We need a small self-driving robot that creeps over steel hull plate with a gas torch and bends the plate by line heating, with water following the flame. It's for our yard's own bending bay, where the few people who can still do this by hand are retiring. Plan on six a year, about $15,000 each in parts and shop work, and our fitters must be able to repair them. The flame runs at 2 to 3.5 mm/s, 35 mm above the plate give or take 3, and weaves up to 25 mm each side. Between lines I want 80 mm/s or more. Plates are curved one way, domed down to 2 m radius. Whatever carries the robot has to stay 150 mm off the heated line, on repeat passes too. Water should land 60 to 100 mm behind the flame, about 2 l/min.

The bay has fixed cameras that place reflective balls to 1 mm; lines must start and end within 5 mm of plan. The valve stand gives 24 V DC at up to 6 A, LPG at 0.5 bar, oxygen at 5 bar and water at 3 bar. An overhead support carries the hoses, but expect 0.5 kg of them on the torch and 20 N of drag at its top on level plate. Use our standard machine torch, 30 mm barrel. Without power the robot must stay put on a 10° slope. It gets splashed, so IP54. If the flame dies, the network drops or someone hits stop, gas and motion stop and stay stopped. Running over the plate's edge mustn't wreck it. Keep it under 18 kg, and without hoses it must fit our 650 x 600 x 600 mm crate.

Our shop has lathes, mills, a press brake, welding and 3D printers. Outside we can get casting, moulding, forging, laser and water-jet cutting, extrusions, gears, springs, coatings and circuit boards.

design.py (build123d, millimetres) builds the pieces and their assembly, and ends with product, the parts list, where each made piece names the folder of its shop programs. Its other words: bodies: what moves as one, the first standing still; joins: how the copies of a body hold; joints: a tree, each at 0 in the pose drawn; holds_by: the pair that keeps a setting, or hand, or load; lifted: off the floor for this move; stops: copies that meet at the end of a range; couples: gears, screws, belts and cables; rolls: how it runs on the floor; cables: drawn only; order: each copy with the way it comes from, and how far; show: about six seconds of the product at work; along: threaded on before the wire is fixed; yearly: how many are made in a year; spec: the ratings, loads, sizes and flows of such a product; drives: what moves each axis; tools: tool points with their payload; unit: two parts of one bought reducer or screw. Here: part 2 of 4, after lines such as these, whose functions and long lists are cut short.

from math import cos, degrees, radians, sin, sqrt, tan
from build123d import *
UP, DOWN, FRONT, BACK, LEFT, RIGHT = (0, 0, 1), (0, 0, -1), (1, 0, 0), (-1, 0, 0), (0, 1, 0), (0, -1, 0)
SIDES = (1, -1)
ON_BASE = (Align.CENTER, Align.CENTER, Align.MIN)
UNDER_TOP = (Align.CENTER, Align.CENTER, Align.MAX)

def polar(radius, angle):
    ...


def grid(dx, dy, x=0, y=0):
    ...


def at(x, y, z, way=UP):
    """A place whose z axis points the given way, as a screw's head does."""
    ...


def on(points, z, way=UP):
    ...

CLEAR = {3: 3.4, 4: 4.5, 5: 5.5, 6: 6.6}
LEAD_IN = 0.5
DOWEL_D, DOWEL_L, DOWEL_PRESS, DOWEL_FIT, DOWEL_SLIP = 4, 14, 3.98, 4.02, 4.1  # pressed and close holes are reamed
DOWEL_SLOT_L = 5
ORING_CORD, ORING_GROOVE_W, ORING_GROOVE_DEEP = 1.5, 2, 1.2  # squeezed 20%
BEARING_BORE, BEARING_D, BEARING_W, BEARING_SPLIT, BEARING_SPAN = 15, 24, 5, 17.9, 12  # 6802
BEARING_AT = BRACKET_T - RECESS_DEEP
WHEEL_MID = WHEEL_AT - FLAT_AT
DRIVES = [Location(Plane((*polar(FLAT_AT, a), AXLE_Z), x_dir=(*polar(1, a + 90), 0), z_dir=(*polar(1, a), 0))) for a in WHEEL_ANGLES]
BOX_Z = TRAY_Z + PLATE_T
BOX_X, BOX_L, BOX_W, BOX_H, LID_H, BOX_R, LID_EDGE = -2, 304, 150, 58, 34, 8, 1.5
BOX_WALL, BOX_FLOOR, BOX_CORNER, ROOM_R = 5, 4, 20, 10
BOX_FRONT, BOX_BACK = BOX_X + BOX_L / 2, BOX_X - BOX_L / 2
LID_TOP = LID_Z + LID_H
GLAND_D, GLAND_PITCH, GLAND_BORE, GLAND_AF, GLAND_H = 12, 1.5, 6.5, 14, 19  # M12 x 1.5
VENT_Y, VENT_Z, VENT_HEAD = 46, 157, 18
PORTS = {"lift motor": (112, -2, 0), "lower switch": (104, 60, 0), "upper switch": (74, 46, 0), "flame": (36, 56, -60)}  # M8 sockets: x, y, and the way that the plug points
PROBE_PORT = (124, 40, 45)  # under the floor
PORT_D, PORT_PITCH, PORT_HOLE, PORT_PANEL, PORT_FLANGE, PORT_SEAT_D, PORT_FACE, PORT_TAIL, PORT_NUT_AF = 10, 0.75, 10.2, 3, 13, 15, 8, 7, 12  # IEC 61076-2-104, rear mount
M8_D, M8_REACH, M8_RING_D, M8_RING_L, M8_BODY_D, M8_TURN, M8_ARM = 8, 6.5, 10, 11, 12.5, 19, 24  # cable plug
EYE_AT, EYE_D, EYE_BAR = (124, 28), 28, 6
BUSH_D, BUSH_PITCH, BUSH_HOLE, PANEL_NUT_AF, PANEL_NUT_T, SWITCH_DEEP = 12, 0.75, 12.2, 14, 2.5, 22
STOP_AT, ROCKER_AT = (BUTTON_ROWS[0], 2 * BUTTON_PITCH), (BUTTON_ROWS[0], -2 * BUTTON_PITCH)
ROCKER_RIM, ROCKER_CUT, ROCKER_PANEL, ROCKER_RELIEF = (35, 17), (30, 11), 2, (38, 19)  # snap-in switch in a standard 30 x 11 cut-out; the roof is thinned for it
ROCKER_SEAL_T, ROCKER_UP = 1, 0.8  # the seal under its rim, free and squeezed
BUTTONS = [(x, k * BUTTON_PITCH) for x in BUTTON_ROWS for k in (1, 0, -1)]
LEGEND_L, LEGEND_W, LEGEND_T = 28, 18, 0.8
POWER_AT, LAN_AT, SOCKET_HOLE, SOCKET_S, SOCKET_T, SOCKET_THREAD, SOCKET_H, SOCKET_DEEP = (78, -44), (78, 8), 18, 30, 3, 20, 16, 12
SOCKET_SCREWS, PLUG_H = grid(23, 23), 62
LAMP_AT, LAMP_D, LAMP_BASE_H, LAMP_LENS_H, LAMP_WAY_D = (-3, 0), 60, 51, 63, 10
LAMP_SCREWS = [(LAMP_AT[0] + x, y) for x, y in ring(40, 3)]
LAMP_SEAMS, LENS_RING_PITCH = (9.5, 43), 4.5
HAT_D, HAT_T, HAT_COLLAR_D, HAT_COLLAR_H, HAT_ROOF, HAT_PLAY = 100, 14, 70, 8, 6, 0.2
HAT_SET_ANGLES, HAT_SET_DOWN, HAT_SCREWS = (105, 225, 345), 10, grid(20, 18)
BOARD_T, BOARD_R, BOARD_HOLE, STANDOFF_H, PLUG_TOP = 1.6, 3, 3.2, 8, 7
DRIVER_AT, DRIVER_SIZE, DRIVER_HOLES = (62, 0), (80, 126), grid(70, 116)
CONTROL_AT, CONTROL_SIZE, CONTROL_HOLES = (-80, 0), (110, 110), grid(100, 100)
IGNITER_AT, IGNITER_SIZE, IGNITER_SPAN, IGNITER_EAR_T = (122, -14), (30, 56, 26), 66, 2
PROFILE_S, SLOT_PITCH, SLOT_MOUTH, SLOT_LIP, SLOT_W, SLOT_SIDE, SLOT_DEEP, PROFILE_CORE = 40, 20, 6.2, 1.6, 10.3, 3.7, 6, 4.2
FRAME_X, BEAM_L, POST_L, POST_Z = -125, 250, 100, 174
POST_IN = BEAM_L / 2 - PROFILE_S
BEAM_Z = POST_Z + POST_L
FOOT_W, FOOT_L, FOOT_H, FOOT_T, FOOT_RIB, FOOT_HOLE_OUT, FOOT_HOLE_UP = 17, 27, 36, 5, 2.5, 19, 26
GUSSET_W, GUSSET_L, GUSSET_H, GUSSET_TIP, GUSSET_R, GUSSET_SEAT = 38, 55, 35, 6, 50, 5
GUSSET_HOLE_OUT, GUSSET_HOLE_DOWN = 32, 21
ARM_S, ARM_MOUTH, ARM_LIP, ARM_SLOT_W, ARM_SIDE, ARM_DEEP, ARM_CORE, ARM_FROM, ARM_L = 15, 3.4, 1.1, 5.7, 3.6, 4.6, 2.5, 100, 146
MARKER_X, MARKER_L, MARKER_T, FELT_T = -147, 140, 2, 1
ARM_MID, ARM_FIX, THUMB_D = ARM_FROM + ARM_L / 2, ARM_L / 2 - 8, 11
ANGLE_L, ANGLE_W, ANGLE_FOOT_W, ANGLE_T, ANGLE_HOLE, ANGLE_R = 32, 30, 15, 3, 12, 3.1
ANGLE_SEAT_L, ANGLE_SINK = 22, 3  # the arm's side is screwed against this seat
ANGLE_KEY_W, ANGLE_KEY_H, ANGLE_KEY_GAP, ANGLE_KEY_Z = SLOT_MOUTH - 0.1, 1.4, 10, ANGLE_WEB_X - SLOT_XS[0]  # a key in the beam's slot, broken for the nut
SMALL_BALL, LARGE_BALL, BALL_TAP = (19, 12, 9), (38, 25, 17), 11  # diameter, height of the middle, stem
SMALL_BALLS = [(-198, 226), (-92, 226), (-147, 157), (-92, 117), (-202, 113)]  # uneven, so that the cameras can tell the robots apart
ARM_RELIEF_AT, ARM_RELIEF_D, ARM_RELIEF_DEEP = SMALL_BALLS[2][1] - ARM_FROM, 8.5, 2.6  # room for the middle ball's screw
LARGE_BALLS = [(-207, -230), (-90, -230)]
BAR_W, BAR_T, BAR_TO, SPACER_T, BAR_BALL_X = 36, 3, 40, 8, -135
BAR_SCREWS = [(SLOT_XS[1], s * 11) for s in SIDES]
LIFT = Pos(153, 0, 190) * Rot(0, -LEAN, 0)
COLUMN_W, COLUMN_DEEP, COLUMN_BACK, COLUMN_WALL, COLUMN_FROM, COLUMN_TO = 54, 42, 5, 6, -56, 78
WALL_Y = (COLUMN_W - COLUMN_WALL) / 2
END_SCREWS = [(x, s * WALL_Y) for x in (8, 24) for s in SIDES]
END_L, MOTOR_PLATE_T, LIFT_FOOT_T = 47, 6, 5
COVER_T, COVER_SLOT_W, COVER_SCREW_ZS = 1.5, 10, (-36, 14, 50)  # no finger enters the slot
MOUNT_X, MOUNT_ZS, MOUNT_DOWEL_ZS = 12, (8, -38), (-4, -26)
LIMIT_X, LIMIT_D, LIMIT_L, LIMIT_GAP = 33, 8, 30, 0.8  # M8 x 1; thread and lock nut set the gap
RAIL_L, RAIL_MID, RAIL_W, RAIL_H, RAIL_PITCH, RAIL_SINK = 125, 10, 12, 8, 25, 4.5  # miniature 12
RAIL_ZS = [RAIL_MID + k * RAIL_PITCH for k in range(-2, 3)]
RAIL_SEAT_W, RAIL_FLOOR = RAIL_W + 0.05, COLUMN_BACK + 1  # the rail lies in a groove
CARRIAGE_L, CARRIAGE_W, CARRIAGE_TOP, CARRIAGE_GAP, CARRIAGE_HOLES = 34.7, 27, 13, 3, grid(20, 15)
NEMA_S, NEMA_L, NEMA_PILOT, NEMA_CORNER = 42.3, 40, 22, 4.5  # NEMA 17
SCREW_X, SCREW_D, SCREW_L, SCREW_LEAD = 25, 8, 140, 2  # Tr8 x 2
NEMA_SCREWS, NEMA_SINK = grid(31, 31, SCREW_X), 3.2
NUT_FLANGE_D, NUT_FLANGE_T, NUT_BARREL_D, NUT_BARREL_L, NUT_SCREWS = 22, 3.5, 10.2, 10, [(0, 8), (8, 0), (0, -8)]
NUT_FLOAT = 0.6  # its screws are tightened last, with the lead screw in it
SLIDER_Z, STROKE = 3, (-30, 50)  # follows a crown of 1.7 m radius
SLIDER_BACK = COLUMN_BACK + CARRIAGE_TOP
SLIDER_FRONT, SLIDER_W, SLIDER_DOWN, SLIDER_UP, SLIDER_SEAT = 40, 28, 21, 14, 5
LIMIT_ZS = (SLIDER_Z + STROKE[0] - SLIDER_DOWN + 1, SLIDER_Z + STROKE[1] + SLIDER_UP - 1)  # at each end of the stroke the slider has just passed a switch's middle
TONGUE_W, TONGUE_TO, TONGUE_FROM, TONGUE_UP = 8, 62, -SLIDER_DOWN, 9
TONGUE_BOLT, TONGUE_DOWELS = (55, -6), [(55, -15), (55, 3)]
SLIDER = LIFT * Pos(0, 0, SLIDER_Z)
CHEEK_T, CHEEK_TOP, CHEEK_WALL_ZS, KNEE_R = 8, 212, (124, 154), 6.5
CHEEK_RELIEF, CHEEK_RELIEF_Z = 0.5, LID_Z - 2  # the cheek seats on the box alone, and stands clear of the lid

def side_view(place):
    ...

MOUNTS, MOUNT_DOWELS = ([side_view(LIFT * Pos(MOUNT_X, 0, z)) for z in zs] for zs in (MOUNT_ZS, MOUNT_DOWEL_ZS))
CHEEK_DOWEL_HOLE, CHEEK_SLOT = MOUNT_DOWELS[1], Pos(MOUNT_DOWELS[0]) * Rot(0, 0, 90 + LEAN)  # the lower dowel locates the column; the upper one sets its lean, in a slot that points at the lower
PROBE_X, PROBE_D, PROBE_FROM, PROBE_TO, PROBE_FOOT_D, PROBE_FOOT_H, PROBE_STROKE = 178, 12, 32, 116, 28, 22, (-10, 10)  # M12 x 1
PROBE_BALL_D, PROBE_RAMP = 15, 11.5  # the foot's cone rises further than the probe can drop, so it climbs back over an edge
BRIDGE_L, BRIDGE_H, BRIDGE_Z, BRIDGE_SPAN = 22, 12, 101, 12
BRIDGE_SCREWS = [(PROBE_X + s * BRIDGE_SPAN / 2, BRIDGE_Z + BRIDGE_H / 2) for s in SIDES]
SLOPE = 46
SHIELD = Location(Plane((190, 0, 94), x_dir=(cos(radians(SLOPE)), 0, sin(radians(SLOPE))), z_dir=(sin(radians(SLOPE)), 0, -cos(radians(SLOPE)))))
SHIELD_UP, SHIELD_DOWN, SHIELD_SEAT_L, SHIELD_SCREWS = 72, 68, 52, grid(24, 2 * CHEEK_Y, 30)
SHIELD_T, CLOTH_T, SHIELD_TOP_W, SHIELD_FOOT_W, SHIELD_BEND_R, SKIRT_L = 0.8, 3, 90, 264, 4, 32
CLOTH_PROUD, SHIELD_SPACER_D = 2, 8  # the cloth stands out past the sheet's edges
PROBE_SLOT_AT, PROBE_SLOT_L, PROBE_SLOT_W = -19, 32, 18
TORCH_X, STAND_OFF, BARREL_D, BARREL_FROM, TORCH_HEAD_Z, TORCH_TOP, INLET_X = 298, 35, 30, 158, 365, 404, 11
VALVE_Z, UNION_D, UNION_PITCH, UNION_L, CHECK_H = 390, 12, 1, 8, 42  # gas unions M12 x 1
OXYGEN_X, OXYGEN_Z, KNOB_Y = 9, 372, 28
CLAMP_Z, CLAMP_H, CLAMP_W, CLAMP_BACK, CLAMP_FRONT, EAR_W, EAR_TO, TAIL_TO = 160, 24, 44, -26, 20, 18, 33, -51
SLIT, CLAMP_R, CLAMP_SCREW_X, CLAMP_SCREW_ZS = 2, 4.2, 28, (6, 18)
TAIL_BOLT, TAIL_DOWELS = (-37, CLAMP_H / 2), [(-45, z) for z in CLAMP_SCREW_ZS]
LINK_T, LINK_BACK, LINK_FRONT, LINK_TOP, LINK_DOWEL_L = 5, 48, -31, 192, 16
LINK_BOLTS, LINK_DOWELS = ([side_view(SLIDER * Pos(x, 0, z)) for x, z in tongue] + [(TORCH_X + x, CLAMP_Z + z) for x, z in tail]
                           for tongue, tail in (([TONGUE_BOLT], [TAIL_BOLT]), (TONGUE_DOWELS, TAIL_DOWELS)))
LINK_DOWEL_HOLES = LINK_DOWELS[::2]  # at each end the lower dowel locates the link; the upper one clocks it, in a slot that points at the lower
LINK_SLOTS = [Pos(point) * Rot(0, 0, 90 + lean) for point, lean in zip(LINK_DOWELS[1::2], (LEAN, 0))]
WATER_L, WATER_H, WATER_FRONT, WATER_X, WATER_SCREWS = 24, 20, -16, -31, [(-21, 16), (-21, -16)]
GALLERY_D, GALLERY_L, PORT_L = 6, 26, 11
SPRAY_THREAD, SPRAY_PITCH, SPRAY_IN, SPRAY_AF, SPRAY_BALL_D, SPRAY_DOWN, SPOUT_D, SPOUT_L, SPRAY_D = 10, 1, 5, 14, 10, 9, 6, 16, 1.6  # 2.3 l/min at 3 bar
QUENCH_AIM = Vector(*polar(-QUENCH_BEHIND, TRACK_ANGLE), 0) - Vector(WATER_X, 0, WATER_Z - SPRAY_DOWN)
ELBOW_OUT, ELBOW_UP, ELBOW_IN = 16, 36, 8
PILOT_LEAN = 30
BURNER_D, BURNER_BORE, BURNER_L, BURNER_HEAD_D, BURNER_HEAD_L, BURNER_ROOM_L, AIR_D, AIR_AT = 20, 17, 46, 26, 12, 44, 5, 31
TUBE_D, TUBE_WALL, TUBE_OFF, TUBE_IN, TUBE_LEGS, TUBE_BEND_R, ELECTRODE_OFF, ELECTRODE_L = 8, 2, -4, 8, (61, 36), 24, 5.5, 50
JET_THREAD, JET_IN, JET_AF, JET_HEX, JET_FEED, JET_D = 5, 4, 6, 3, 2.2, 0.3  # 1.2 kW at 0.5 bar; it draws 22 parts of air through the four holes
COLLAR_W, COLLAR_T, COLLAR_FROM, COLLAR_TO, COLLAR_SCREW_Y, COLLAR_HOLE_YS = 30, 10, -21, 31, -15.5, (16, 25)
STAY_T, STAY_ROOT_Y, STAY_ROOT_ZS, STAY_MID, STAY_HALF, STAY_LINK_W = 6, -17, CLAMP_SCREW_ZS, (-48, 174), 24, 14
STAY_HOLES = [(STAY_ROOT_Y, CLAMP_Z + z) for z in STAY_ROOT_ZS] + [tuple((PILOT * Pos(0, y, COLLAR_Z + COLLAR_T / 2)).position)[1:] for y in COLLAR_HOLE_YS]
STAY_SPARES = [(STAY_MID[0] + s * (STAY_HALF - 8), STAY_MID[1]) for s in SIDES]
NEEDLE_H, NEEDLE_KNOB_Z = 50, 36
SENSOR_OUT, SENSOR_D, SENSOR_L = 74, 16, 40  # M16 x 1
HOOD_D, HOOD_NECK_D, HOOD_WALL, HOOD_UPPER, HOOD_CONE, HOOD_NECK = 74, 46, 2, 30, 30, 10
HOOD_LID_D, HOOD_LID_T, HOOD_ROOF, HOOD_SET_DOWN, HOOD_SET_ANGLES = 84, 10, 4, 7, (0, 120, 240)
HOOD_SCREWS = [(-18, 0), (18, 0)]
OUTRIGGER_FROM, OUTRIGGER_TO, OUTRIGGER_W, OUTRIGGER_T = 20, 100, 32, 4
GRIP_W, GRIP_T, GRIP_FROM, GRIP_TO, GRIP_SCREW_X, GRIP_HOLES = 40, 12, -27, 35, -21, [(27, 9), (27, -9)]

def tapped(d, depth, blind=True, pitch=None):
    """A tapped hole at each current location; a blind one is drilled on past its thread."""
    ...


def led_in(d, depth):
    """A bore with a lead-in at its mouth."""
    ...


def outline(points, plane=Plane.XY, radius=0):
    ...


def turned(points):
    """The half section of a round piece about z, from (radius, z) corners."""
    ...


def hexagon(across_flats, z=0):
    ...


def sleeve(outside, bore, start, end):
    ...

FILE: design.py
def make_port_socket():  # its flange, with a rubber ring, seats on the panel's back at z = 0
    with BuildPart() as socket:
        revolve(turned([(0, -PORT_TAIL), (PORT_D / 2, -PORT_TAIL), (PORT_D / 2, -2), (PORT_FLANGE / 2, -2), (PORT_FLANGE / 2, 0), (PORT_D / 2, 0), (PORT_D / 2, PORT_FACE, 0.4), (0, PORT_FACE)]), Axis.Z)
        with Locations((0, 0, PORT_FACE)):
            Hole(M8_D / 2, M8_REACH + 0.5)
    return socket.part


def make_port_plug(bend):  # the cable leaves along z, or bent toward +x
    with BuildPart() as plug:
        revolve(turned([(0, 0), (M8_D / 2, 0, 0.4), (M8_D / 2, M8_REACH), (M8_RING_D / 2, M8_REACH), (M8_RING_D / 2, M8_RING_L), (M8_BODY_D / 2, M8_RING_L),
                        (M8_BODY_D / 2, M8_TURN + M8_BODY_D / 2, 1.5), (0, M8_TURN + M8_BODY_D / 2)]), Axis.Z)
        with Locations(Pos(0, 0, M8_TURN) * Rot(0, bend, 0)):
            Cylinder(M8_BODY_D / 2 - 1.5, M8_ARM - 10, align=ON_BASE)
            with Locations((0, 0, M8_ARM - 10)):
                Cone(M8_BODY_D / 2 - 0.8, M8_BODY_D / 2 - 2, 10, align=ON_BASE)  # gland nut
    return plug.part


def make_drain_plug():
    with BuildPart() as plug:
        revolve(turned([(0, -BOX_FLOOR), (GLAND_D / 2, -BOX_FLOOR, LEAD_IN), (GLAND_D / 2, 14, 1.5), (0, 14)]), Axis.Z)
        extrude(hexagon(GLAND_AF), 10)
    return plug.part


def make_vent_plug():
    with BuildPart() as plug:
        Cylinder(VENT_HEAD / 2, 6, align=ON_BASE)
        fillet(plug.edges().group_by(Axis.Z)[-1], 4.5)
        Cylinder(GLAND_D / 2, BOX_WALL + 2, align=UNDER_TOP)
        extrude(hexagon(4, 6), -3, mode=Mode.SUBTRACT)
    return plug.part


def make_eye_bolt():
    with BuildPart() as eye:
        revolve(turned([(0, -12), (3, -12, LEAD_IN), (3, 0), (8, 0), (8, 5, 2), (0, 5)]), Axis.Z)
        with Locations(at(0, 0, EYE_D / 2 + 1, FRONT)):
            Torus((EYE_D - EYE_BAR) / 2, EYE_BAR / 2)
    return eye.part


def switch_bush():
    """The threaded bush and contact block that all the buttons have."""
    return turned([(0, -SWITCH_DEEP), (BUSH_D / 2 - 1, -SWITCH_DEEP), (BUSH_D / 2 - 1, -10), (BUSH_D / 2, -10), (BUSH_D / 2, 0), (0, 0)])


def make_push_button():
    with BuildPart() as button:
        revolve(switch_bush(), Axis.Z)
        revolve(turned([(0, 0), (7.5, 0), (7.5, 2.5, 0.8), (4, 2.5), (4, 5), (5.5, 5), (5.5, 17, 0.8), (0, 17)]), Axis.Z)
    return button.part


def make_stop_button():
    with BuildPart() as button:
        revolve(turned([(0, 0), (7.5, 0), (7.5, 2.5, 0.8), (4, 2.5), (4, 5), (9.5, 5, 1), (9.5, 15), (0, 15)]), Axis.Z)
        fillet(button.edges().group_by(Axis.Z)[-1], 3)
        revolve(switch_bush(), Axis.Z)
    return button.part


def make_rocker_switch():
    end, width, catch = ROCKER_CUT[0] / 2 - 0.1, ROCKER_CUT[1] - 0.2, ROCKER_UP + ROCKER_PANEL
    with BuildPart() as rocker:
        Box(2 * end, width, catch - 0.1, align=UNDER_TOP)
        Box(2 * end - 4, width, SWITCH_DEEP, align=UNDER_TOP)
        for s in SIDES:  # snap arms
            arm = [(end - 2, -17), (end - 0.5, -14), (end + 0.6, -catch - 1.2), (end + 0.6, -catch), (end - 0.4, -catch), (end - 1.4, -13), (end - 2, -14)]
            extrude(outline([(s * x, z) for x, z in arm], Plane.XZ), 3, both=True)
        with BuildSketch():
            RectangleRounded(*ROCKER_RIM, 1.5)
        extrude(amount=3)
        extrude(outline([(-11, 3), (11, 3), (11, 9), (0, 5.5), (-11, 4.5)], Plane.XZ), 5.5, both=True)
    return rocker.part


def make_rocker_seal():
    with BuildPart() as seal:
        with BuildSketch():
            RectangleRounded(*ROCKER_RIM, 1.5)
            Rectangle(*ROCKER_CUT, mode=Mode.SUBTRACT)
        extrude(amount=ROCKER_SEAL_T)
    return seal.part


def make_legend_plate():
    with BuildPart() as plate:
        with BuildSketch():
            with Locations(((LEGEND_W - LEGEND_L) / 2, 0)):
                RectangleRounded(LEGEND_L, LEGEND_W, 1.5)
            Circle(BUSH_HOLE / 2, mode=Mode.SUBTRACT)
        extrude(amount=LEGEND_T)
    return plate.part


def make_socket():
    with BuildPart() as socket:
        with BuildSketch():
            RectangleRounded(SOCKET_S, SOCKET_S, 3)
            with Locations(*SOCKET_SCREWS):
                Circle(CLEAR[3] / 2, mode=Mode.SUBTRACT)
        extrude(amount=SOCKET_T)
        Cylinder(SOCKET_THREAD / 2, SOCKET_H, align=ON_BASE)
        Cylinder(SOCKET_HOLE / 2 - 0.2, SOCKET_DEEP, align=UNDER_TOP)
    return socket.part


def make_plug():
    with BuildPart() as plug:
        revolve(turned([(SOCKET_THREAD / 2, 8), (14, 8, 1), (14, 26, 1), (11, 26), (11, 44), (8, 48), (8, PLUG_H, 1), (0, PLUG_H), (0, SOCKET_H), (SOCKET_THREAD / 2, SOCKET_H)]), Axis.Z)
        with Locations((0, 0, 17)), PolarLocations(14.5, 12):
            Cylinder(1.4, 14, mode=Mode.SUBTRACT)  # grip of the coupling nut
        with Locations((0, 0, PLUG_H - 7)):
            Box(28, 8, 9)  # cable clamp
    return plug.part


def make_lamp_base():
    r = LAMP_D / 2
    with BuildPart() as base:
        revolve(turned([(0, 0), (r + 3, 0), (r + 3, 4, 1), (r, 4), (r, LAMP_BASE_H), (0, LAMP_BASE_H)]), Axis.Z)
        for z in LAMP_SEAMS:
            revolve(sleeve(LAMP_D + 1, LAMP_D - 1, z - 0.5, z + 0.5), Axis.Z, mode=Mode.SUBTRACT)
        with Locations(*on([(x - LAMP_AT[0], y) for x, y in LAMP_SCREWS], 0, DOWN)):
            Hole(2, 10)
    return base.part


def make_lamp_lens():
    r = LAMP_D / 2
    with BuildPart() as lens:
        revolve(turned([(r - 3, 0), (r, 0), (r, LAMP_LENS_H, 1), (0, LAMP_LENS_H), (0, LAMP_LENS_H - 3), (r - 3, LAMP_LENS_H - 3)]), Axis.Z)
        for z in [k * LENS_RING_PITCH for k in range(1, 11)]:
            revolve(turned([(r, z - 1), (r, z + 1), (r - 0.8, z)]), Axis.Z, mode=Mode.SUBTRACT)  # Fresnel rings
    return lens.part


HAT_SECTION = [(0, -HAT_ROOF), ((LAMP_D + HAT_PLAY) / 2, -HAT_ROOF), ((LAMP_D + HAT_PLAY) / 2, -HAT_T - HAT_COLLAR_H, 1), (HAT_COLLAR_D / 2, -HAT_T - HAT_COLLAR_H, LEAD_IN),
               (HAT_COLLAR_D / 2, -HAT_T), (HAT_D / 2, -HAT_T, LEAD_IN), (HAT_D / 2, 0, LEAD_IN), (0, 0)]


def radial(radius, angles, z):
    return [at(*polar(radius, a), z, (*polar(1, a), 0)) for a in angles]


def make_lamp_cap():
    with BuildPart() as cap:
        revolve(turned(HAT_SECTION), Axis.Z)
        with Locations(*HAT_SCREWS):
            tapped(4, HAT_ROOF, blind=False)
        with Locations(*radial(HAT_D / 2, HAT_SET_ANGLES, -HAT_SET_DOWN)):
            tapped(4, HAT_D / 4, blind=False)
    return cap.part


def make_board(size, holes):
    with BuildPart() as board:
        with BuildSketch():
            RectangleRounded(*size, BOARD_R)
            with Locations(*holes):
                Circle(BOARD_HOLE / 2, mode=Mode.SUBTRACT)
        extrude(amount=BOARD_T)
    return board.part


def make_driver_board():
    return make_board(DRIVER_SIZE, DRIVER_HOLES)


def make_controller_board():
    return make_board(CONTROL_SIZE, CONTROL_HOLES)


def make_igniter():
    with BuildPart() as igniter:
        Box(*IGNITER_SIZE, align=ON_BASE)
        fillet(igniter.edges().filter_by(Axis.Z), 3)
        Box(12, IGNITER_SPAN + 8, IGNITER_EAR_T, align=ON_BASE)
        with GridLocations(1, IGNITER_SPAN, 1, 2):
            Hole(CLEAR[3] / 2)
    return igniter.part


# ======== Marker frame
def four_sides(points):
    """One side of a square section, repeated all round."""
    return [(x * c - y * s, x * s + y * c) for c, s in ((1, 0), (0, 1), (-1, 0), (0, -1)) for x, y in points]


def slotted_side(size, middles, slot):
    """A profile's side, from its chamfered corner on; slot: half its outline, as (half width, depth)."""
    half = size / 2
    notches = [(half - deep, y + way * wide) for y in middles for way, flank in ((-1, slot), (1, slot[::-1])) for wide, deep in flank]
    return [(half, 0.02 * size - half), *notches, (half, half - 0.02 * size)]


PROFILE_OUTLINE = four_sides(slotted_side(PROFILE_S, (-SLOT_PITCH / 2, SLOT_PITCH / 2), [
    (SLOT_MOUTH / 2, 0), (SLOT_MOUTH / 2, SLOT_LIP), (SLOT_W / 2, SLOT_LIP), (SLOT_W / 2, SLOT_SIDE), (SLOT_W / 2 - SLOT_DEEP + SLOT_SIDE, SLOT_DEEP)]))
PROFILE_VOID = four_sides([(10, -3.2), (18, -3.2), (18, 3.2), (10, 3.2)])
ARM_OUTLINE = four_sides(slotted_side(ARM_S, (0,), [(ARM_MOUTH / 2, 0), (ARM_MOUTH / 2, ARM_LIP), (ARM_SLOT_W / 2, ARM_LIP), (ARM_SLOT_W / 2, ARM_SIDE),
                                                    (ARM_SLOT_W / 2 - ARM_DEEP + ARM_SIDE, ARM_DEEP)]))


def make_profile(length):
    with BuildPart() as profile:
        extrude(outline(PROFILE_OUTLINE), length)
        extrude(outline(PROFILE_VOID), length, mode=Mode.SUBTRACT)
        with GridLocations(SLOT_PITCH, SLOT_PITCH, 2, 2):
            Hole(PROFILE_CORE / 2)
    return profile.part


def make_post():
    return make_profile(POST_L)


def make_beam():
    return make_profile(BEAM_L)


def make_marker_arm():
    with BuildPart() as arm:
        extrude(outline(ARM_OUTLINE), ARM_L)
        Hole(ARM_CORE / 2)
        with Locations(at(0, 0, 0, DOWN)):
            tapped(3, 9, blind=False)
        with Locations(at(ARM_S / 2, 0, ARM_RELIEF_AT, FRONT)):
            Hole(ARM_RELIEF_D / 2, ARM_RELIEF_DEEP)
            with Locations((0, 0, -ARM_RELIEF_DEEP)):
                Cone(0, ARM_RELIEF_D / 2, 0.3 * ARM_RELIEF_D, align=UNDER_TOP, mode=Mode.SUBTRACT)  # the drill's point
    return arm.part

def make_frame_foot():  # cast corner bracket; its back lies on y = 0
    with BuildPart() as foot:
        extrude(outline([(0, 0), (-FOOT_L, 0), (-FOOT_L, FOOT_T), (-FOOT_T, FOOT_H), (0, FOOT_H)], Plane.YZ), FOOT_W / 2, both=True)
        with Locations((0, -FOOT_T, FOOT_T)):
            Box(FOOT_W - 2 * FOOT_RIB, FOOT_L, FOOT_H, align=(Align.CENTER, Align.MAX, Align.MIN), mode=Mode.SUBTRACT)
        with Locations(at(0, -FOOT_HOLE_OUT, FOOT_T), at(0, 0, FOOT_HOLE_UP, LEFT)):
            Hole(CLEAR[4] / 2, FOOT_T)
    return foot.part


GUSSET_SEATS = [place for x in (-SLOT_PITCH / 2, SLOT_PITCH / 2) for place in (at(x, -GUSSET_HOLE_OUT, -GUSSET_SEAT, DOWN), at(x, -GUSSET_SEAT, -GUSSET_HOLE_DOWN, RIGHT))]


def make_gusset():  # fills the corner under the beam (z = 0) and beside the post (y = 0)
    with BuildPart() as gusset:
        with BuildSketch(Plane.YZ):
            with BuildLine():
                Polyline((-GUSSET_L, -GUSSET_TIP), (-GUSSET_L, 0), (0, 0), (0, -GUSSET_H), (-GUSSET_TIP, -GUSSET_H))
                RadiusArc((-GUSSET_L, -GUSSET_TIP), (-GUSSET_TIP, -GUSSET_H), GUSSET_R)
            make_face()
        extrude(amount=GUSSET_W / 2, both=True)
        with Locations(*GUSSET_SEATS):
            Hole(CLEAR[4] / 2, GUSSET_SEAT)
            Cylinder(4.5, GUSSET_L / 2, align=ON_BASE, mode=Mode.SUBTRACT)
    return gusset.part


ANGLE_HOLES = at(0, ARM_S / 2, ANGLE_W - ARM_S / 2, BACK), at(ANGLE_HOLE, 0, ANGLE_KEY_Z, RIGHT)  # for the arm's end screw and the beam's
ANGLE_SEAT = at(-ANGLE_SEAT_L / 2, ARM_S / 2, 0, DOWN)  # for the arm's side screw
ANGLE_KEYS = [(-ANGLE_SEAT_L, ANGLE_HOLE - ANGLE_KEY_GAP / 2), (ANGLE_HOLE + ANGLE_KEY_GAP / 2, ANGLE_L)]


def make_left_arm_bracket():  # lies on its web: x along the foot, y up the back
    with BuildPart() as bracket:
        extrude(outline([(0, 0), (ANGLE_L, 0), (ANGLE_L, ANGLE_T), (ANGLE_T, ARM_S), (0, ARM_S)]), ANGLE_FOOT_W)
        extrude(outline(grid(2 * ANGLE_L, 2 * ANGLE_L, ANGLE_T + ANGLE_L, ANGLE_T + ANGLE_L), Plane.XY.offset(ANGLE_T), ANGLE_R), ANGLE_W, mode=Mode.SUBTRACT)
        Box(ANGLE_T, ARM_S, ANGLE_W, align=Align.MIN)
        Box(ANGLE_SEAT_L, ARM_S, ANGLE_W - ARM_S, align=(Align.MAX, Align.MIN, Align.MIN))
        for start, end in ANGLE_KEYS:
            with Locations((start, 0, ANGLE_KEY_Z)):
                Box(end - start, ANGLE_KEY_H, ANGLE_KEY_W, align=(Align.MIN, Align.MAX, Align.CENTER))
        for place, d in zip(ANGLE_HOLES, (3, 4)):
            with Locations(place):
                Hole(CLEAR[d] / 2, ANGLE_T)
        with Locations(ANGLE_SEAT):
            CounterBoreHole(CLEAR[3] / 2, 3, ANGLE_SINK)
    return bracket.part


def make_right_arm_bracket():
    return mirror(make_left_arm_bracket(), Plane.YZ)


def make_marker_sheet(side, balls, thickness, holes=(CLEAR[4], CLEAR[3], CLEAR[3])):
    """holes: for the balls, the thumb screw and the plain screw."""
    middle = side * ARM_MID
    with BuildPart() as sheet:
        with BuildSketch():
            with Locations((MARKER_X, middle)):
                RectangleRounded(MARKER_L, ARM_L, 1)
            for points, d in zip((balls, [(MARKER_X, middle - ARM_FIX)], [(MARKER_X, middle + ARM_FIX)]), holes):
                with Locations(*points):
                    Circle(d / 2, mode=Mode.SUBTRACT)
        extrude(amount=thickness)
    return sheet.part


def make_left_marker_plate():
    return make_marker_sheet(1, SMALL_BALLS, MARKER_T)


def make_right_marker_plate():
    return make_marker_sheet(-1, LARGE_BALLS, MARKER_T)


def make_left_felt():  # cut clear of stems and screw heads, which seat on the plate
    return make_marker_sheet(1, SMALL_BALLS, FELT_T, (SMALL_BALL[2] + 0.6, THUMB_D + 0.6, 6.5))


def make_right_felt():
    return make_marker_sheet(-1, LARGE_BALLS, FELT_T, (LARGE_BALL[2] + 0.6, THUMB_D + 0.6, 6.5))


def make_marker_ball(d, up, stem):
    with BuildPart() as ball:
        Cylinder(stem / 2, up, align=ON_BASE)
        with Locations((0, 0, up)):
            Sphere(d / 2)
        with Locations(at(0, 0, 0, DOWN)):
            Hole(2, BALL_TAP)
    return ball.part


def make_thumb_screw():
    with BuildPart() as screw:
        revolve(turned([(0, -6), (1.5, -6, 0.3), (1.5, 0), (THUMB_D / 2, 0), (THUMB_D / 2, 6, 1.2), (0, 6)]), Axis.Z)
        with PolarLocations(THUMB_D / 2 + 0.3, 12):
            Cylinder(0.7, 6, align=ON_BASE, mode=Mode.SUBTRACT)
    return screw.part


def make_flat_bar():
    start = FRAME_X - PROFILE_S / 2
    with BuildPart() as bar:
        with BuildSketch():
            with Locations(((start + BAR_TO) / 2, 0)):
                RectangleRounded(BAR_TO - start, BAR_W, 1)
            with Locations((BAR_BALL_X, 0), *BAR_SCREWS, *[(LAMP_AT[0] + x, y) for x, y in HAT_SCREWS]):
                Circle(CLEAR[4] / 2, mode=Mode.SUBTRACT)
        extrude(amount=BAR_T)
    return bar.part


def make_bar_spacer():
    with BuildPart() as spacer:
        with BuildSketch():
            with Locations((FRAME_X, 0)):
                RectangleRounded(PROFILE_S, BAR_W, 1)
            with Locations(*BAR_SCREWS):
                Circle(CLEAR[4] / 2, mode=Mode.SUBTRACT)
            with Locations((BAR_BALL_X, 0)):
                Circle(4.5, mode=Mode.SUBTRACT)  # room for the ball screw's head
        extrude(amount=SPACER_T)
    return spacer.part


# ======== Lift
def make_cheek():  # drawn flat: x forward, y up
    mount_x, edge = MOUNTS[0][0], MOUNT_X - 1
    knee = side_view(LIFT * Pos(MOUNT_X + edge, 0, COLUMN_FROM))
    seat_low, seat_high = side_view(SHIELD), side_view(SHIELD * Pos(SHIELD_SEAT_L, 0, 0))
    with BuildPart() as cheek:
        with BuildSketch() as side:
            Polygon((BOX_FRONT, BOX_Z + 2), (PROBE_X - BRIDGE_L / 2, seat_low[1]), seat_low, seat_high, knee, side_view(LIFT * Pos(MOUNT_X + edge, 0, MOUNT_ZS[0] + 4)),
                    (mount_x + 2, CHEEK_TOP), (BOX_FRONT, CHEEK_TOP), align=None)
            corners = side.vertices().sort_by_distance((*knee, 0))
            fillet(corners[1:], 2)
            fillet(side.vertices().sort_by_distance((*knee, 0))[0], KNEE_R)
            with Locations((BOX_FRONT + CHEEK_RELIEF, CHEEK_RELIEF_Z - KNEE_R)):
                RectangleRounded(BOX_L, CHEEK_TOP - BOX_Z, KNEE_R, align=(Align.MAX, Align.MIN), mode=Mode.SUBTRACT)
            with Locations(CHEEK_SLOT):
                SlotOverall(DOWEL_SLOT_L, DOWEL_FIT, mode=Mode.SUBTRACT)
        extrude(amount=CHEEK_T / 2, both=True)
        with Locations(*MOUNTS):
            Hole(CLEAR[5] / 2)
        with Locations(CHEEK_DOWEL_HOLE):
            Hole(DOWEL_FIT / 2)
        with Locations(*BRIDGE_SCREWS):
            Hole(CLEAR[4] / 2)
        with Locations(*CHEEK_EDGE_HOLES):
            tapped(4, 8)
    return cheek.part


CHEEK_EDGE_HOLES = [at(BOX_FRONT, z, 0, BACK) for z in CHEEK_WALL_ZS] + [
    at(*side_view(SHIELD * Pos(x, 0, 0)), 0, (*polar(1, SLOPE - 90), 0)) for x, y in SHIELD_SCREWS if y > 0]


COLUMN_DOWELS = [at(MOUNT_X, s * COLUMN_W / 2, z, (0, s, 0)) for s in SIDES for z in MOUNT_DOWEL_ZS]


def make_column():
    with BuildPart() as column:
        with BuildSketch(Plane.XY.offset(COLUMN_FROM)):
            Rectangle(COLUMN_DEEP, COLUMN_W, align=(Align.MIN, Align.CENTER))
            for floor, width in ((RAIL_FLOOR, COLUMN_W - 2 * COLUMN_WALL), (COLUMN_BACK, RAIL_SEAT_W)):
                with Locations((floor, 0)):
                    Rectangle(COLUMN_DEEP, width, align=(Align.MIN, Align.CENTER), mode=Mode.SUBTRACT)
        extrude(amount=COLUMN_TO - COLUMN_FROM)
        with Locations(*[at(COLUMN_BACK, 0, z, FRONT) for z in RAIL_ZS]):
            tapped(3, COLUMN_BACK, blind=False)
        with Locations(*on(END_SCREWS, COLUMN_TO), *on(END_SCREWS, COLUMN_FROM, DOWN), *[at(COLUMN_DEEP, s * WALL_Y, z, FRONT) for s in SIDES for z in COVER_SCREW_ZS]):
            tapped(3, 7)
        with Locations(*[at(MOUNT_X, s * COLUMN_W / 2, z, (0, s, 0)) for s in SIDES for z in MOUNT_ZS]):
            tapped(5, COLUMN_WALL, blind=False)
        with Locations(*COLUMN_DOWELS):
            Hole(DOWEL_PRESS / 2, COLUMN_WALL)
        with Locations(*[at(LIMIT_X, COLUMN_W / 2, z, LEFT) for z in LIMIT_ZS]):
            tapped(LIMIT_D, COLUMN_WALL, blind=False)
    return column.part


def column_end():
    with BuildSketch() as sketch:
        with Locations((END_L / 2, 0)):
            RectangleRounded(END_L, COLUMN_W, 1)
        with Locations(*END_SCREWS):
            Circle(CLEAR[3] / 2, mode=Mode.SUBTRACT)
    return sketch.sketch


def make_motor_plate():
    with BuildPart() as plate:
        extrude(column_end(), MOTOR_PLATE_T)
        with Locations((SCREW_X, 0, MOTOR_PLATE_T)):
            led_in(NEMA_PILOT + 0.1, MOTOR_PLATE_T)
        with Locations(*on(NEMA_SCREWS, 0, DOWN)):
            CounterBoreHole(CLEAR[3] / 2, 3, NEMA_SINK)
    return plate.part


def make_lift_foot():
    with BuildPart() as foot:
        extrude(column_end(), LIFT_FOOT_T)
        with Locations((SCREW_X, 0)):
            Hole(SCREW_D / 2 + 1)  # drain
    return foot.part


def make_lift_cover():  # drawn flat: x across, y along the stroke
    low, high = SLIDER_Z + STROKE[0] + TONGUE_FROM - 2, SLIDER_Z + STROKE[1] + TONGUE_UP + 2
    with BuildPart() as cover:
        with BuildSketch():
            with Locations((0, (COLUMN_FROM + COLUMN_TO) / 2)):
                RectangleRounded(COLUMN_W, COLUMN_TO - COLUMN_FROM - 1, 1)
            with Locations((0, (low + high) / 2)):
                RectangleRounded(COVER_SLOT_W, high - low, 1, mode=Mode.SUBTRACT)
            with Locations(*[(s * WALL_Y, z) for s in SIDES for z in COVER_SCREW_ZS]):
                Circle(CLEAR[3] / 2, mode=Mode.SUBTRACT)
        extrude(amount=COVER_T)
    return cover.part


def rail_section(play):
    w, h = RAIL_W / 2 + play, RAIL_H + play
    half = [(0, w), (3.6, w), (4.6, w - 1), (5.4, w - 1), (6.4, w), (h, w)]
    return outline([(x, -y) for x, y in half] + half[::-1])


def make_rail():
    with BuildPart() as rail:
        extrude(rail_section(0), RAIL_L / 2, both=True)
        with Locations(*[at(RAIL_H, 0, z - RAIL_MID, FRONT) for z in RAIL_ZS]):
            CounterBoreHole(1.75, 3, RAIL_SINK)
    return rail.part


def make_carriage():
    with BuildPart() as carriage:
        with Locations((CARRIAGE_GAP, 0, 0)):
            Box(CARRIAGE_TOP - CARRIAGE_GAP, CARRIAGE_W, CARRIAGE_L - 13, align=(Align.MIN, Align.CENTER, Align.CENTER))
            Box(CARRIAGE_TOP - CARRIAGE_GAP - 0.5, CARRIAGE_W - 1, CARRIAGE_L, align=(Align.MIN, Align.CENTER, Align.CENTER))  # end caps
        extrude(rail_section(0.03), CARRIAGE_L, both=True, mode=Mode.SUBTRACT)
        with Locations(*[at(CARRIAGE_TOP, y, z, FRONT) for y, z in CARRIAGE_HOLES]):
            Hole(1.5, 3.5)
    return carriage.part


def across(points):
    """Places on the left face of the slider's tongue or the clamp's tail."""
    return [at(x, TONGUE_W / 2, z, LEFT) for x, z in points]


def link_holes(bolt, dowels):
    for points, d in (([bolt], CLEAR[5]), (dowels, DOWEL_PRESS)):
        with Locations(*across(points)):
            Hole(d / 2, TONGUE_W)


NUT_SEAT = Pos(SCREW_X, 0, -SLIDER_DOWN) * Rot(180, 0, 0)


def make_slider():
    with BuildPart() as slider:
        with Locations((SLIDER_BACK, 0, -SLIDER_DOWN)):
            Box(SLIDER_FRONT - SLIDER_BACK, SLIDER_W, SLIDER_DOWN + SLIDER_UP, align=(Align.MIN, Align.CENTER, Align.MIN))
        with Locations((SLIDER_FRONT, 0, TONGUE_FROM)):
            Box(TONGUE_TO - SLIDER_FRONT, TONGUE_W, TONGUE_UP - TONGUE_FROM, align=(Align.MIN, Align.CENTER, Align.MIN))
        with Locations(*[at(SLIDER_FRONT, y, z, FRONT) for y, z in CARRIAGE_HOLES]):
            CounterBoreHole(CLEAR[3] / 2, 3, SLIDER_FRONT - SLIDER_BACK - SLIDER_SEAT)
        with Locations(NUT_SEAT):
            led_in(NUT_BARREL_D + 2 * NUT_FLOAT, SLIDER_DOWN + SLIDER_UP)
            with Locations(*NUT_SCREWS):
                tapped(3, 7.5)
        link_holes(TONGUE_BOLT, TONGUE_DOWELS)
    return slider.part


def make_lift_motor():  # its face lies on z = 0, the screw hangs down
    with BuildPart() as motor:
        Box(NEMA_S, NEMA_S, NEMA_L, align=ON_BASE)
        chamfer(motor.edges().filter_by(Axis.Z), NEMA_CORNER)
        for z in (8, NEMA_L - 9):
            revolve(sleeve(2 * NEMA_S, NEMA_S - 1, z - 0.3, z + 0.3), Axis.Z, mode=Mode.SUBTRACT)  # joints of the end caps
        Cylinder(NEMA_PILOT / 2, 2, align=UNDER_TOP)
        with Locations((-NEMA_S / 2, 0, NEMA_L - 4.5)):
            Box(8, 16, 6)  # keyed socket
        with Locations(at(0, 0, -2, DOWN)):
            Hole(SCREW_D / 2 + 0.03, 30)
        with Locations(*on([(x - SCREW_X, y) for x, y in NEMA_SCREWS], 0, DOWN)):
            Hole(1.5, 4.5)
    return motor.part


def make_lift_screw():
    with BuildPart() as screw:
        revolve(turned([(0, -SCREW_L), (SCREW_D / 2, -SCREW_L, 0.8), (SCREW_D / 2, 27.9), (0, 27.9)]), Axis.Z)
    return screw.part


def make_lift_nut():
    with BuildPart() as nut:
        Cylinder(NUT_FLANGE_D / 2, NUT_FLANGE_T, align=ON_BASE)
        with Locations((0, 0, -NUT_BARREL_L)):
            Cylinder(NUT_BARREL_D / 2, NUT_BARREL_L + NUT_FLANGE_T + 1.5, align=ON_BASE)
        Hole(SCREW_D / 2 + 0.05)
        with PolarLocations(NUT_SCREWS[0][1], 4):
            Hole(1.75)
    return nut.part


def make_limit_switch():  # z = 0 is the column's outside
    face = SLIDER_W / 2 + LIMIT_GAP - COLUMN_W / 2
    with BuildPart() as switch:
        revolve(turned([(0, face), (LIMIT_D / 2, face, LEAD_IN), (LIMIT_D / 2, face + LIMIT_L - 4), (2.5, face + LIMIT_L), (0, face + LIMIT_L)]), Axis.Z)
        extrude(hexagon(12), 4)  # lock nut
    return switch.part


# ======== Height probe and heat shield
def make_probe_bridge():
    with BuildPart() as bridge:
        Box(BRIDGE_L, COLUMN_W, BRIDGE_H, align=ON_BASE)
        with Locations((0, 0, BRIDGE_H)):
            tapped(PROBE_D, BRIDGE_H, blind=False)
        with Locations(*[at(x - PROBE_X, s * COLUMN_W / 2, BRIDGE_H / 2, (0, s, 0)) for s in SIDES for x, z in BRIDGE_SCREWS]):
            tapped(4, 10)
    return bridge.part


def make_probe_barrel():  # the plunger's piston runs between the two ends of the inner room
    r, piston = PROBE_D / 2, PROBE_FROM + 20
    with BuildPart() as barrel:
        revolve(turned([(4.03, PROBE_FROM), (r, PROBE_FROM, LEAD_IN), (r, PROBE_TO, 1), (0, PROBE_TO),
                        (0, piston + 10 + PROBE_STROKE[1]), (5.03, piston + 10 + PROBE_STROKE[1]), (5.03, piston + PROBE_STROKE[0]), (4.03, piston + PROBE_STROKE[0])]), Axis.Z)
        extrude(Rot(0, 0, 30) * hexagon(14, BRIDGE_Z - 4), 4)  # lock nut
    return barrel.part


def make_probe_plunger():
    piston = PROBE_FROM + 20
    with BuildPart() as plunger:
        revolve(turned([(0, 2.5), (PROBE_FOOT_D / 2 + 2.5 - PROBE_RAMP, 2.5), (PROBE_FOOT_D / 2, PROBE_RAMP), (PROBE_FOOT_D / 2, PROBE_FOOT_H - 0.5, 2), (4, PROBE_FOOT_H - 0.5),
                        (4, piston), (5, piston), (5, piston + 10), (0, piston + 10)]), Axis.Z)
        Sphere(PROBE_BALL_D / 2, align=ON_BASE)
    return plunger.part


def shield_face(inset, hole):
    foot, top = SHIELD_FOOT_W / 2 - inset, SHIELD_TOP_W / 2 - inset
    with BuildSketch() as sketch:
        Polygon((-SHIELD_DOWN, -foot), (SHIELD_UP - inset, -top), (SHIELD_UP - inset, top), (-SHIELD_DOWN, foot), align=None)
        fillet(sketch.vertices().group_by(Axis.X)[-1], 4)
        with Locations(*SHIELD_SCREWS):
            Circle(hole / 2, mode=Mode.SUBTRACT)
        with Locations((PROBE_SLOT_AT, 0)):
            SlotOverall(PROBE_SLOT_L, PROBE_SLOT_W, mode=Mode.SUBTRACT)
    return sketch.sketch


def make_shield_layer(thickness, radius, inset, hole):  # its skirt hangs plumb
    fold = Axis((-SHIELD_DOWN, 0, thickness + radius), LEFT)
    with BuildPart() as layer:
        extrude(shield_face(inset, hole), thickness)
        edge = layer.faces().sort_by(Axis.X)[0]
        revolve(edge, fold, 90 - SLOPE)
        extrude(edge.rotate(fold, 90 - SLOPE), SKIRT_L - inset)
    return layer.part


def make_shield_plate():
    return make_shield_layer(SHIELD_T, SHIELD_BEND_R, CLOTH_PROUD, CLEAR[4])


def make_shield_cloth():  # lines the side toward the robot
    return make_shield_layer(CLOTH_T, SHIELD_BEND_R + SHIELD_T, 0, SHIELD_SPACER_D + 0.4)


# ======== Torch group
def make_torch_link():  # drawn flat: x forward, y up; cranked to pass over the shield
    rear = [side_view(SLIDER * Pos(x, 0, z)) for x, z in ((TONGUE_TO, TONGUE_UP + 1), (LINK_BACK, TONGUE_UP + 1), (LINK_BACK, TONGUE_FROM - 1))]
    back, front, foot = TORCH_X + TAIL_TO, TORCH_X + LINK_FRONT, CLAMP_Z + 0.5
    with BuildPart() as link:
        extrude(outline([*rear, (back, rear[-1][1]), (back, foot), (front, foot), (front, LINK_TOP)], radius=4), LINK_T / 2, both=True)
        for points, d in ((LINK_BOLTS, CLEAR[5]), (LINK_DOWEL_HOLES, DOWEL_FIT)):
            with Locations(*points):
                Hole(d / 2)
        with BuildSketch():
            with Locations(*LINK_SLOTS):
                SlotOverall(DOWEL_SLOT_L, DOWEL_FIT)
        extrude(amount=LINK_T / 2, both=True, mode=Mode.SUBTRACT)
    return link.part


def make_torch_clamp():
    half = [(TAIL_TO, TONGUE_W / 2), (CLAMP_BACK, TONGUE_W / 2), (CLAMP_BACK, CLAMP_W / 2), (CLAMP_FRONT, CLAMP_W / 2), (CLAMP_FRONT, EAR_W / 2), (EAR_TO, EAR_W / 2)]
    with BuildPart() as clamp:
        extrude(outline([(x, -y) for x, y in half] + half[::-1]), CLAMP_H, dir=UP)
        upright = clamp.edges().filter_by(Axis.Z)
        fillet([e for e in upright if (round(e.center().X), round(abs(e.center().Y))) in (half[1], half[4])], CLAMP_R)
        with Locations((0, 0, CLAMP_H)):
            led_in(BARREL_D, CLAMP_H)
        Box(EAR_TO, SLIT, CLAMP_H, align=(Align.MIN, Align.CENTER, Align.MIN), mode=Mode.SUBTRACT)
        with Locations(*[at(CLAMP_SCREW_X, EAR_W / 2, z, LEFT) for z in CLAMP_SCREW_ZS]):
            Hole(CLEAR[4] / 2, EAR_W / 2)
            tapped(4, EAR_W, blind=False)
        link_holes(TAIL_BOLT, TAIL_DOWELS)
        with Locations(*on(WATER_SCREWS, 0, DOWN), *[at(CLAMP_FRONT, STAY_ROOT_Y, z, FRONT) for z in STAY_ROOT_ZS]):
            tapped(4, 7)
    return clamp.part


def make_torch_nozzle():
    z = BARREL_FROM - STAND_OFF
    with BuildPart() as nozzle:
        revolve(turned([(1.5, 0), (5.5, 0), (8.5, 50), (7.5, 50), (8.5, z - 18), (8.5, z), (1.5, z)]), Axis.Z)
        extrude(hexagon(21, z - 18), 18)
        Hole(1.5)
    return nozzle.part


def make_torch_body():
    r = BARREL_D / 2
    with BuildPart() as body:
        revolve(turned([(0, BARREL_FROM), (r, BARREL_FROM, 1), (r, TORCH_HEAD_Z - 6), (r + 1, TORCH_HEAD_Z - 6), (r + 1, TORCH_HEAD_Z - 2), (r - 1, TORCH_HEAD_Z),
                        (r + 1, VALVE_Z - 8), (r - 3, VALVE_Z + 4), (0, VALVE_Z + 4)]), Axis.Z)
        with Locations(*[(s * INLET_X, 0, TORCH_TOP) for s in SIDES]):
            Cylinder(9, 24, align=UNDER_TOP)
        for x, z, start in ((-INLET_X, VALVE_Z, -12), (OXYGEN_X, OXYGEN_Z, 0)):  # fuel valve and oxygen valve
            with Locations(at(x, start, z, LEFT)):
                Cylinder(7, KNOB_Y - start, align=ON_BASE)
            extrude(at(x, KNOB_Y - 10, z, LEFT) * hexagon(16), 8)
        with Locations(at(INLET_X - 4, 0, VALVE_Z - 8, RIGHT)):
            Cylinder(6, 21, align=ON_BASE)  # plugged cross bore
        with Locations(*[(s * INLET_X, 0, TORCH_TOP) for s in SIDES]):
            Hole(UNION_D / 2, UNION_L + 1)
        with Locations(*[(s * (INLET_X - 3), 0, TORCH_TOP) for s in SIDES]):
            Hole(2, TORCH_TOP - BARREL_FROM - 10)  # gas ways
        with Locations(at(0, 0, BARREL_FROM + 6)):
            Cylinder(INLET_X - 1, 10, align=ON_BASE, mode=Mode.SUBTRACT)  # mixer
            Hole(1.5, 6)
    return body.part


def make_valve_knob():
    with BuildPart() as knob:
        revolve(turned([(0, 0), (4, 0), (4, 4), (11.5, 4, 1), (11.5, 20, 1.5), (7, 20), (7, 19), (0, 19)]), Axis.Z)
        with PolarLocations(13, 8):
            Cylinder(3, 20, align=ON_BASE, mode=Mode.SUBTRACT)
    return knob.part


def make_check_valve():
    with BuildPart() as valve:
        revolve(turned([(0, -UNION_L), (UNION_D / 2, -UNION_L, LEAD_IN), (UNION_D / 2, 20), (7, 20), (7, CHECK_H, 1), (0, CHECK_H)]), Axis.Z)
        extrude(hexagon(17), 15)
        Hole(2.5)
    return valve.part


def make_water_block():
    with BuildPart() as block:
        with BuildSketch():
            with Locations((WATER_FRONT - WATER_L / 2, 0)):
                RectangleRounded(WATER_L, CLAMP_W, 2)
            with Locations(*WATER_SCREWS):
                Circle(CLEAR[4] / 2, mode=Mode.SUBTRACT)
        extrude(amount=WATER_H)
        with Locations(at(WATER_X, CLAMP_W / 2, WATER_H / 2, LEFT)):
            tapped(GLAND_D, PORT_L, pitch=GLAND_PITCH)
            Hole(GALLERY_D / 2, GALLERY_L)
        with Locations(at(WATER_X, 0, 0, DOWN)):
            tapped(SPRAY_THREAD, SPRAY_IN + 1.5 * SPRAY_PITCH, pitch=SPRAY_PITCH)
    return block.part


SPOUT = at(0, 0, -SPRAY_DOWN, QUENCH_AIM)


def make_water_nozzle():  # its cap nut clamps the ball, which swivels 35 degrees each way; drawn as set, in one piece
    with BuildPart() as nozzle:
        revolve(turned([(0, -SPRAY_DOWN - 1), (6.5, -SPRAY_DOWN - 1, 1), (6.5, 0), (SPRAY_THREAD / 2, 0), (SPRAY_THREAD / 2, SPRAY_IN, LEAD_IN), (0, SPRAY_IN)]), Axis.Z)
        extrude(hexagon(SPRAY_AF), -3)
        extrude(hexagon(SPRAY_AF, -4), -4)
        with Locations(SPOUT):
            Sphere(SPRAY_BALL_D / 2)
            Cylinder(SPOUT_D / 2, SPOUT_L, align=ON_BASE)
            Cylinder(SPRAY_D / 2, SPOUT_L, align=ON_BASE, mode=Mode.SUBTRACT)
        with Locations((0, 0, SPRAY_IN)):
            Hole(2.5, SPRAY_IN + SPRAY_DOWN + 1)
    return nozzle.part


def make_water_elbow():  # screws in along -y; the hose leaves upward
    with BuildPart() as elbow:
        with BuildLine() as path:
            FilletPolyline((0, 0, 0), (0, ELBOW_OUT, 0), (0, ELBOW_OUT, ELBOW_UP), radius=11)
        with BuildSketch(Plane.XZ):
            Circle(8)
            Circle(3.5, mode=Mode.SUBTRACT)
        sweep(path=path.wire())
        revolve(outline([(3.5, 0), (GLAND_D / 2, 0), (GLAND_D / 2, -ELBOW_IN), (3.5, -ELBOW_IN)]), Axis.Y)
        extrude(Pos(0, ELBOW_OUT) * hexagon(22, ELBOW_UP - 14), 14)
        with Locations((0, ELBOW_OUT, ELBOW_UP)):
            Hole(3.5, 14)
    return elbow.part


BURNER_SECTION = [(BURNER_BORE / 2, 0), (BURNER_D / 2, 0, LEAD_IN), (BURNER_D / 2, BURNER_L), (BURNER_HEAD_D / 2, BURNER_L), (BURNER_HEAD_D / 2, BURNER_L + BURNER_HEAD_L, 1),
                  (0, BURNER_L + BURNER_HEAD_L), (0, BURNER_ROOM_L), (BURNER_BORE / 2, BURNER_ROOM_L)]
AIR_HOLES = radial(BURNER_D / 2, range(0, 360, 90), AIR_AT)


def make_pilot_burner():
    top = BURNER_L + BURNER_HEAD_L
    with BuildPart() as burner:
        revolve(turned(BURNER_SECTION), Axis.Z)
        with Locations((0, TUBE_OFF, top)):
            Hole(TUBE_D / 2 + 0.05, TUBE_IN)
            tapped(JET_THREAD, top - BURNER_ROOM_L, blind=False)
        with Locations((0, ELECTRODE_OFF, top)):
            tapped(6, top - BURNER_ROOM_L, blind=False)
        with Locations(*AIR_HOLES):
            Hole(AIR_D / 2, BURNER_D / 2)
    return burner.part


def make_gas_jet():
    top = JET_HEX + 1
    with BuildPart() as jet:
        extrude(hexagon(JET_AF), JET_HEX)
        revolve(turned([(0, -JET_IN), (JET_THREAD / 2, -JET_IN, 0.4), (JET_THREAD / 2, JET_HEX), (1.8, top), (0, top)]), Axis.Z)
        revolve(turned([(0, -JET_IN), (JET_FEED / 2, -JET_IN), (JET_FEED / 2, top - 1.8), (JET_D / 2, top - 0.8), (JET_D / 2, top), (0, top)]), Axis.Z, mode=Mode.SUBTRACT)
    return jet.part

def make_pilot_tube():
    with BuildPart() as tube:
        with BuildLine(Plane.YZ) as path:
            leg = Line((0, 0), (0, TUBE_LEGS[0]))
            bend = JernArc(leg @ 1, leg % 1, TUBE_BEND_R, -PILOT_LEAN)
            PolarLine(bend @ 1, TUBE_LEGS[1], 90 - PILOT_LEAN)
        with BuildSketch():
            Circle(TUBE_D / 2)
            Circle(TUBE_D / 2 - TUBE_WALL, mode=Mode.SUBTRACT)
        sweep(path=path.wire())
    return tube.part


def make_pilot_valve():  # its compression fitting grips the tube's last 10 mm
    with BuildPart() as valve:
        revolve(turned([(0, -10), (6, -10), (6, NEEDLE_H - 10), (8, NEEDLE_H - 10), (8, NEEDLE_H), (0, NEEDLE_H)]), Axis.Z)
        extrude(hexagon(14, -10), 14)
        extrude(hexagon(14, 14), 12)
        with Locations(at(0, 0, NEEDLE_KNOB_Z, LEFT)):
            Cylinder(5, 11, align=ON_BASE)
        Hole(TUBE_D / 2, 10)
        Hole(2)
        with Locations((0, 0, NEEDLE_H)):
            Hole(UNION_D / 2, UNION_L + 1)
    return valve.part


def make_spark_electrode():
    with BuildPart() as electrode:
        revolve(turned([(0, -ELECTRODE_L), (0.6, -ELECTRODE_L), (0.6, -28), (2, -28), (2, -10), (3, -10), (3, 12), (0, 12)]), Axis.Z)
        extrude(hexagon(8), 4)
    return electrode.part


def make_earth_clamp():  # the spark's return; its terminal stands out along -x
    with BuildPart() as clamp:
        Cylinder(TUBE_D / 2 + 1.5, 8, align=ON_BASE)
        Box(16, 7, 8, align=(Align.MAX, Align.CENTER, Align.MIN))
        with Locations(at(-8, 0, 4, RIGHT)):
            Cylinder(2.5, 5.5, align=ON_BASE)  # clamping screw
        Hole(TUBE_D / 2)
    return clamp.part


def make_pilot_collar():
    with BuildPart() as collar:
        extrude(outline(grid(COLLAR_W, COLLAR_TO - COLLAR_FROM, 0, (COLLAR_TO + COLLAR_FROM) / 2), radius=1), COLLAR_T)
        with Locations((0, 0, COLLAR_T)):
            led_in(BURNER_D, COLLAR_T)
        Box(SLIT, -COLLAR_FROM, COLLAR_T, align=(Align.CENTER, Align.MAX, Align.MIN), mode=Mode.SUBTRACT)
        with Locations(at(-COLLAR_W / 2, COLLAR_SCREW_Y, COLLAR_T / 2, BACK)):
            Hole(CLEAR[4] / 2, COLLAR_W / 2)
            tapped(4, COLLAR_W, blind=False)
        with Locations(*[at(COLLAR_W / 2, y, COLLAR_T / 2, FRONT) for y in COLLAR_HOLE_YS]):
            tapped(4, 8)
    return collar.part


def make_pilot_stay():  # drawn flat: x to the robot's left, y up
    with BuildPart() as stay:
        with BuildSketch():
            with Locations(STAY_MID):
                RectangleRounded(STAY_HALF * sqrt(2), STAY_HALF * sqrt(2), 2, rotation=45)
            with Locations((STAY_ROOT_Y - 7, CLAMP_Z + CLAMP_H / 2)):
                RectangleRounded(23, CLAMP_H, 2)
            for far in (STAY_MID, STAY_HOLES[2]):
                SlotCenterPoint(tuple((Vector(far) + Vector(STAY_HOLES[3])) / 2)[:2], far, STAY_LINK_W)
            with Locations(*STAY_HOLES, *STAY_SPARES):
                Circle(CLEAR[4] / 2, mode=Mode.SUBTRACT)
        extrude(amount=STAY_T)
    return stay.part


def make_sensor_grip():
    with BuildPart() as grip:
        extrude(outline(grid(GRIP_TO - GRIP_FROM, GRIP_W, (GRIP_TO + GRIP_FROM) / 2), radius=1), GRIP_T)
        with Locations((0, 0, GRIP_T)):
            led_in(BARREL_D, GRIP_T)
        Box(-GRIP_FROM, SLIT, GRIP_T, align=(Align.MAX, Align.CENTER, Align.MIN), mode=Mode.SUBTRACT)
        with Locations(at(GRIP_SCREW_X, GRIP_W / 2, GRIP_T / 2, LEFT)):
            Hole(CLEAR[4] / 2, GRIP_W / 2)
            tapped(4, GRIP_W, blind=False)
        with Locations(*on(GRIP_HOLES, GRIP_T)):
            tapped(4, GRIP_T, blind=False)
    return grip.part


def make_sensor_outrigger():
    with BuildPart() as plate:
        extrude(outline(grid(OUTRIGGER_TO - OUTRIGGER_FROM, OUTRIGGER_W, (OUTRIGGER_TO + OUTRIGGER_FROM) / 2), radius=2), OUTRIGGER_T)
        with Locations(*GRIP_HOLES):
            Hole(CLEAR[4] / 2)
        with Locations((SENSOR_OUT, 0)):
            Hole(SENSOR_D / 2 + 3)
            with Locations(*HOOD_SCREWS):
                Hole(CLEAR[4] / 2)
    return plate.part


HOOD_LID_SECTION = [(SENSOR_D / 2, -HOOD_ROOF), (HOOD_D / 2 + 0.1, -HOOD_ROOF), (HOOD_D / 2 + 0.1, -HOOD_LID_T, LEAD_IN), (HOOD_LID_D / 2, -HOOD_LID_T, LEAD_IN),
                    (HOOD_LID_D / 2, 0, LEAD_IN), (SENSOR_D / 2, 0)]


def make_hood_lid():
    with BuildPart() as lid:
        revolve(turned(HOOD_LID_SECTION), Axis.Z)
        with Locations(*HOOD_SCREWS):
            tapped(4, HOOD_ROOF, blind=False)
        with Locations(*radial(HOOD_LID_D / 2, HOOD_SET_ANGLES, -HOOD_SET_DOWN)):
            tapped(3, 7, blind=False)
    return lid.part


HOOD_L = HOOD_UPPER + HOOD_CONE + HOOD_NECK
HOOD_SECTION = [(HOOD_NECK_D / 2 - HOOD_WALL, -HOOD_L), (HOOD_NECK_D / 2, -HOOD_L, LEAD_IN), (HOOD_NECK_D / 2, HOOD_NECK - HOOD_L), (HOOD_D / 2, -HOOD_UPPER), (HOOD_D / 2, 0, LEAD_IN),
                (HOOD_D / 2 - HOOD_WALL, 0), (HOOD_D / 2 - HOOD_WALL, -HOOD_UPPER), (HOOD_NECK_D / 2 - HOOD_WALL, HOOD_NECK - HOOD_L)]


def make_sensor_hood():
    with BuildPart() as hood:
        revolve(turned(HOOD_SECTION), Axis.Z)
    return hood.part


def make_flame_sensor():
    with BuildPart() as sensor:
        revolve(turned([(0, -SENSOR_L), (SENSOR_D / 2, -SENSOR_L, 1), (SENSOR_D / 2, 8), (5, 8), (5, 14, 1.5), (0, 14)]), Axis.Z)
        extrude(hexagon(18), 6)
    return sensor.part


# ======== Places that several copies share
def per_drive(*places):
    return [drive * place for drive in DRIVES for place in places]


def in_slot(point, out, along):
    """A slot nut under the lips, where the screw enters the profile at the point."""
    return Location(Plane(Vector(point) - Vector(out) * SLOT_LIP, x_dir=along, z_dir=out))


def in_groove(face, way):
    """An O-ring on the floor of a groove that is cut into the face that way."""
    return Pos(0, 0, face + way * (ORING_GROOVE_DEEP - ORING_CORD / 2))


def upright(y):
    """Stands a piece that is drawn flat on its edge, along x."""
    return Pos(0, y, 0) * Rot(90, 0, 0)


BEARINGS = per_drive(Pos(0, 0, BEARING_AT), Pos(0, 0, BEARING_AT + BEARING_SPAN))
WHEELS = per_drive(Pos(0, 0, WHEEL_MID))
HANDS = [Rot(0, 0, 90 - 90 * s) for s in SIDES]  # left, and turned about for the right
GUSSETS = [Pos(FRAME_X, 0, BEAM_Z) * hand * Pos(0, POST_IN) for hand in HANDS]
SWITCHES = [STOP_AT, *BUTTONS]
SOCKETS = on([POWER_AT, LAN_AT], LID_TOP)
PORT_SEATS = {**{name: Pos(x, y, LID_TOP - PORT_PANEL) * Rot(0, 0, angle) for name, (x, y, angle) in PORTS.items()},
              "probe": Pos(*PROBE_PORT[:2], BOX_Z + PORT_PANEL) * Rot(180, 0, PROBE_PORT[2])}
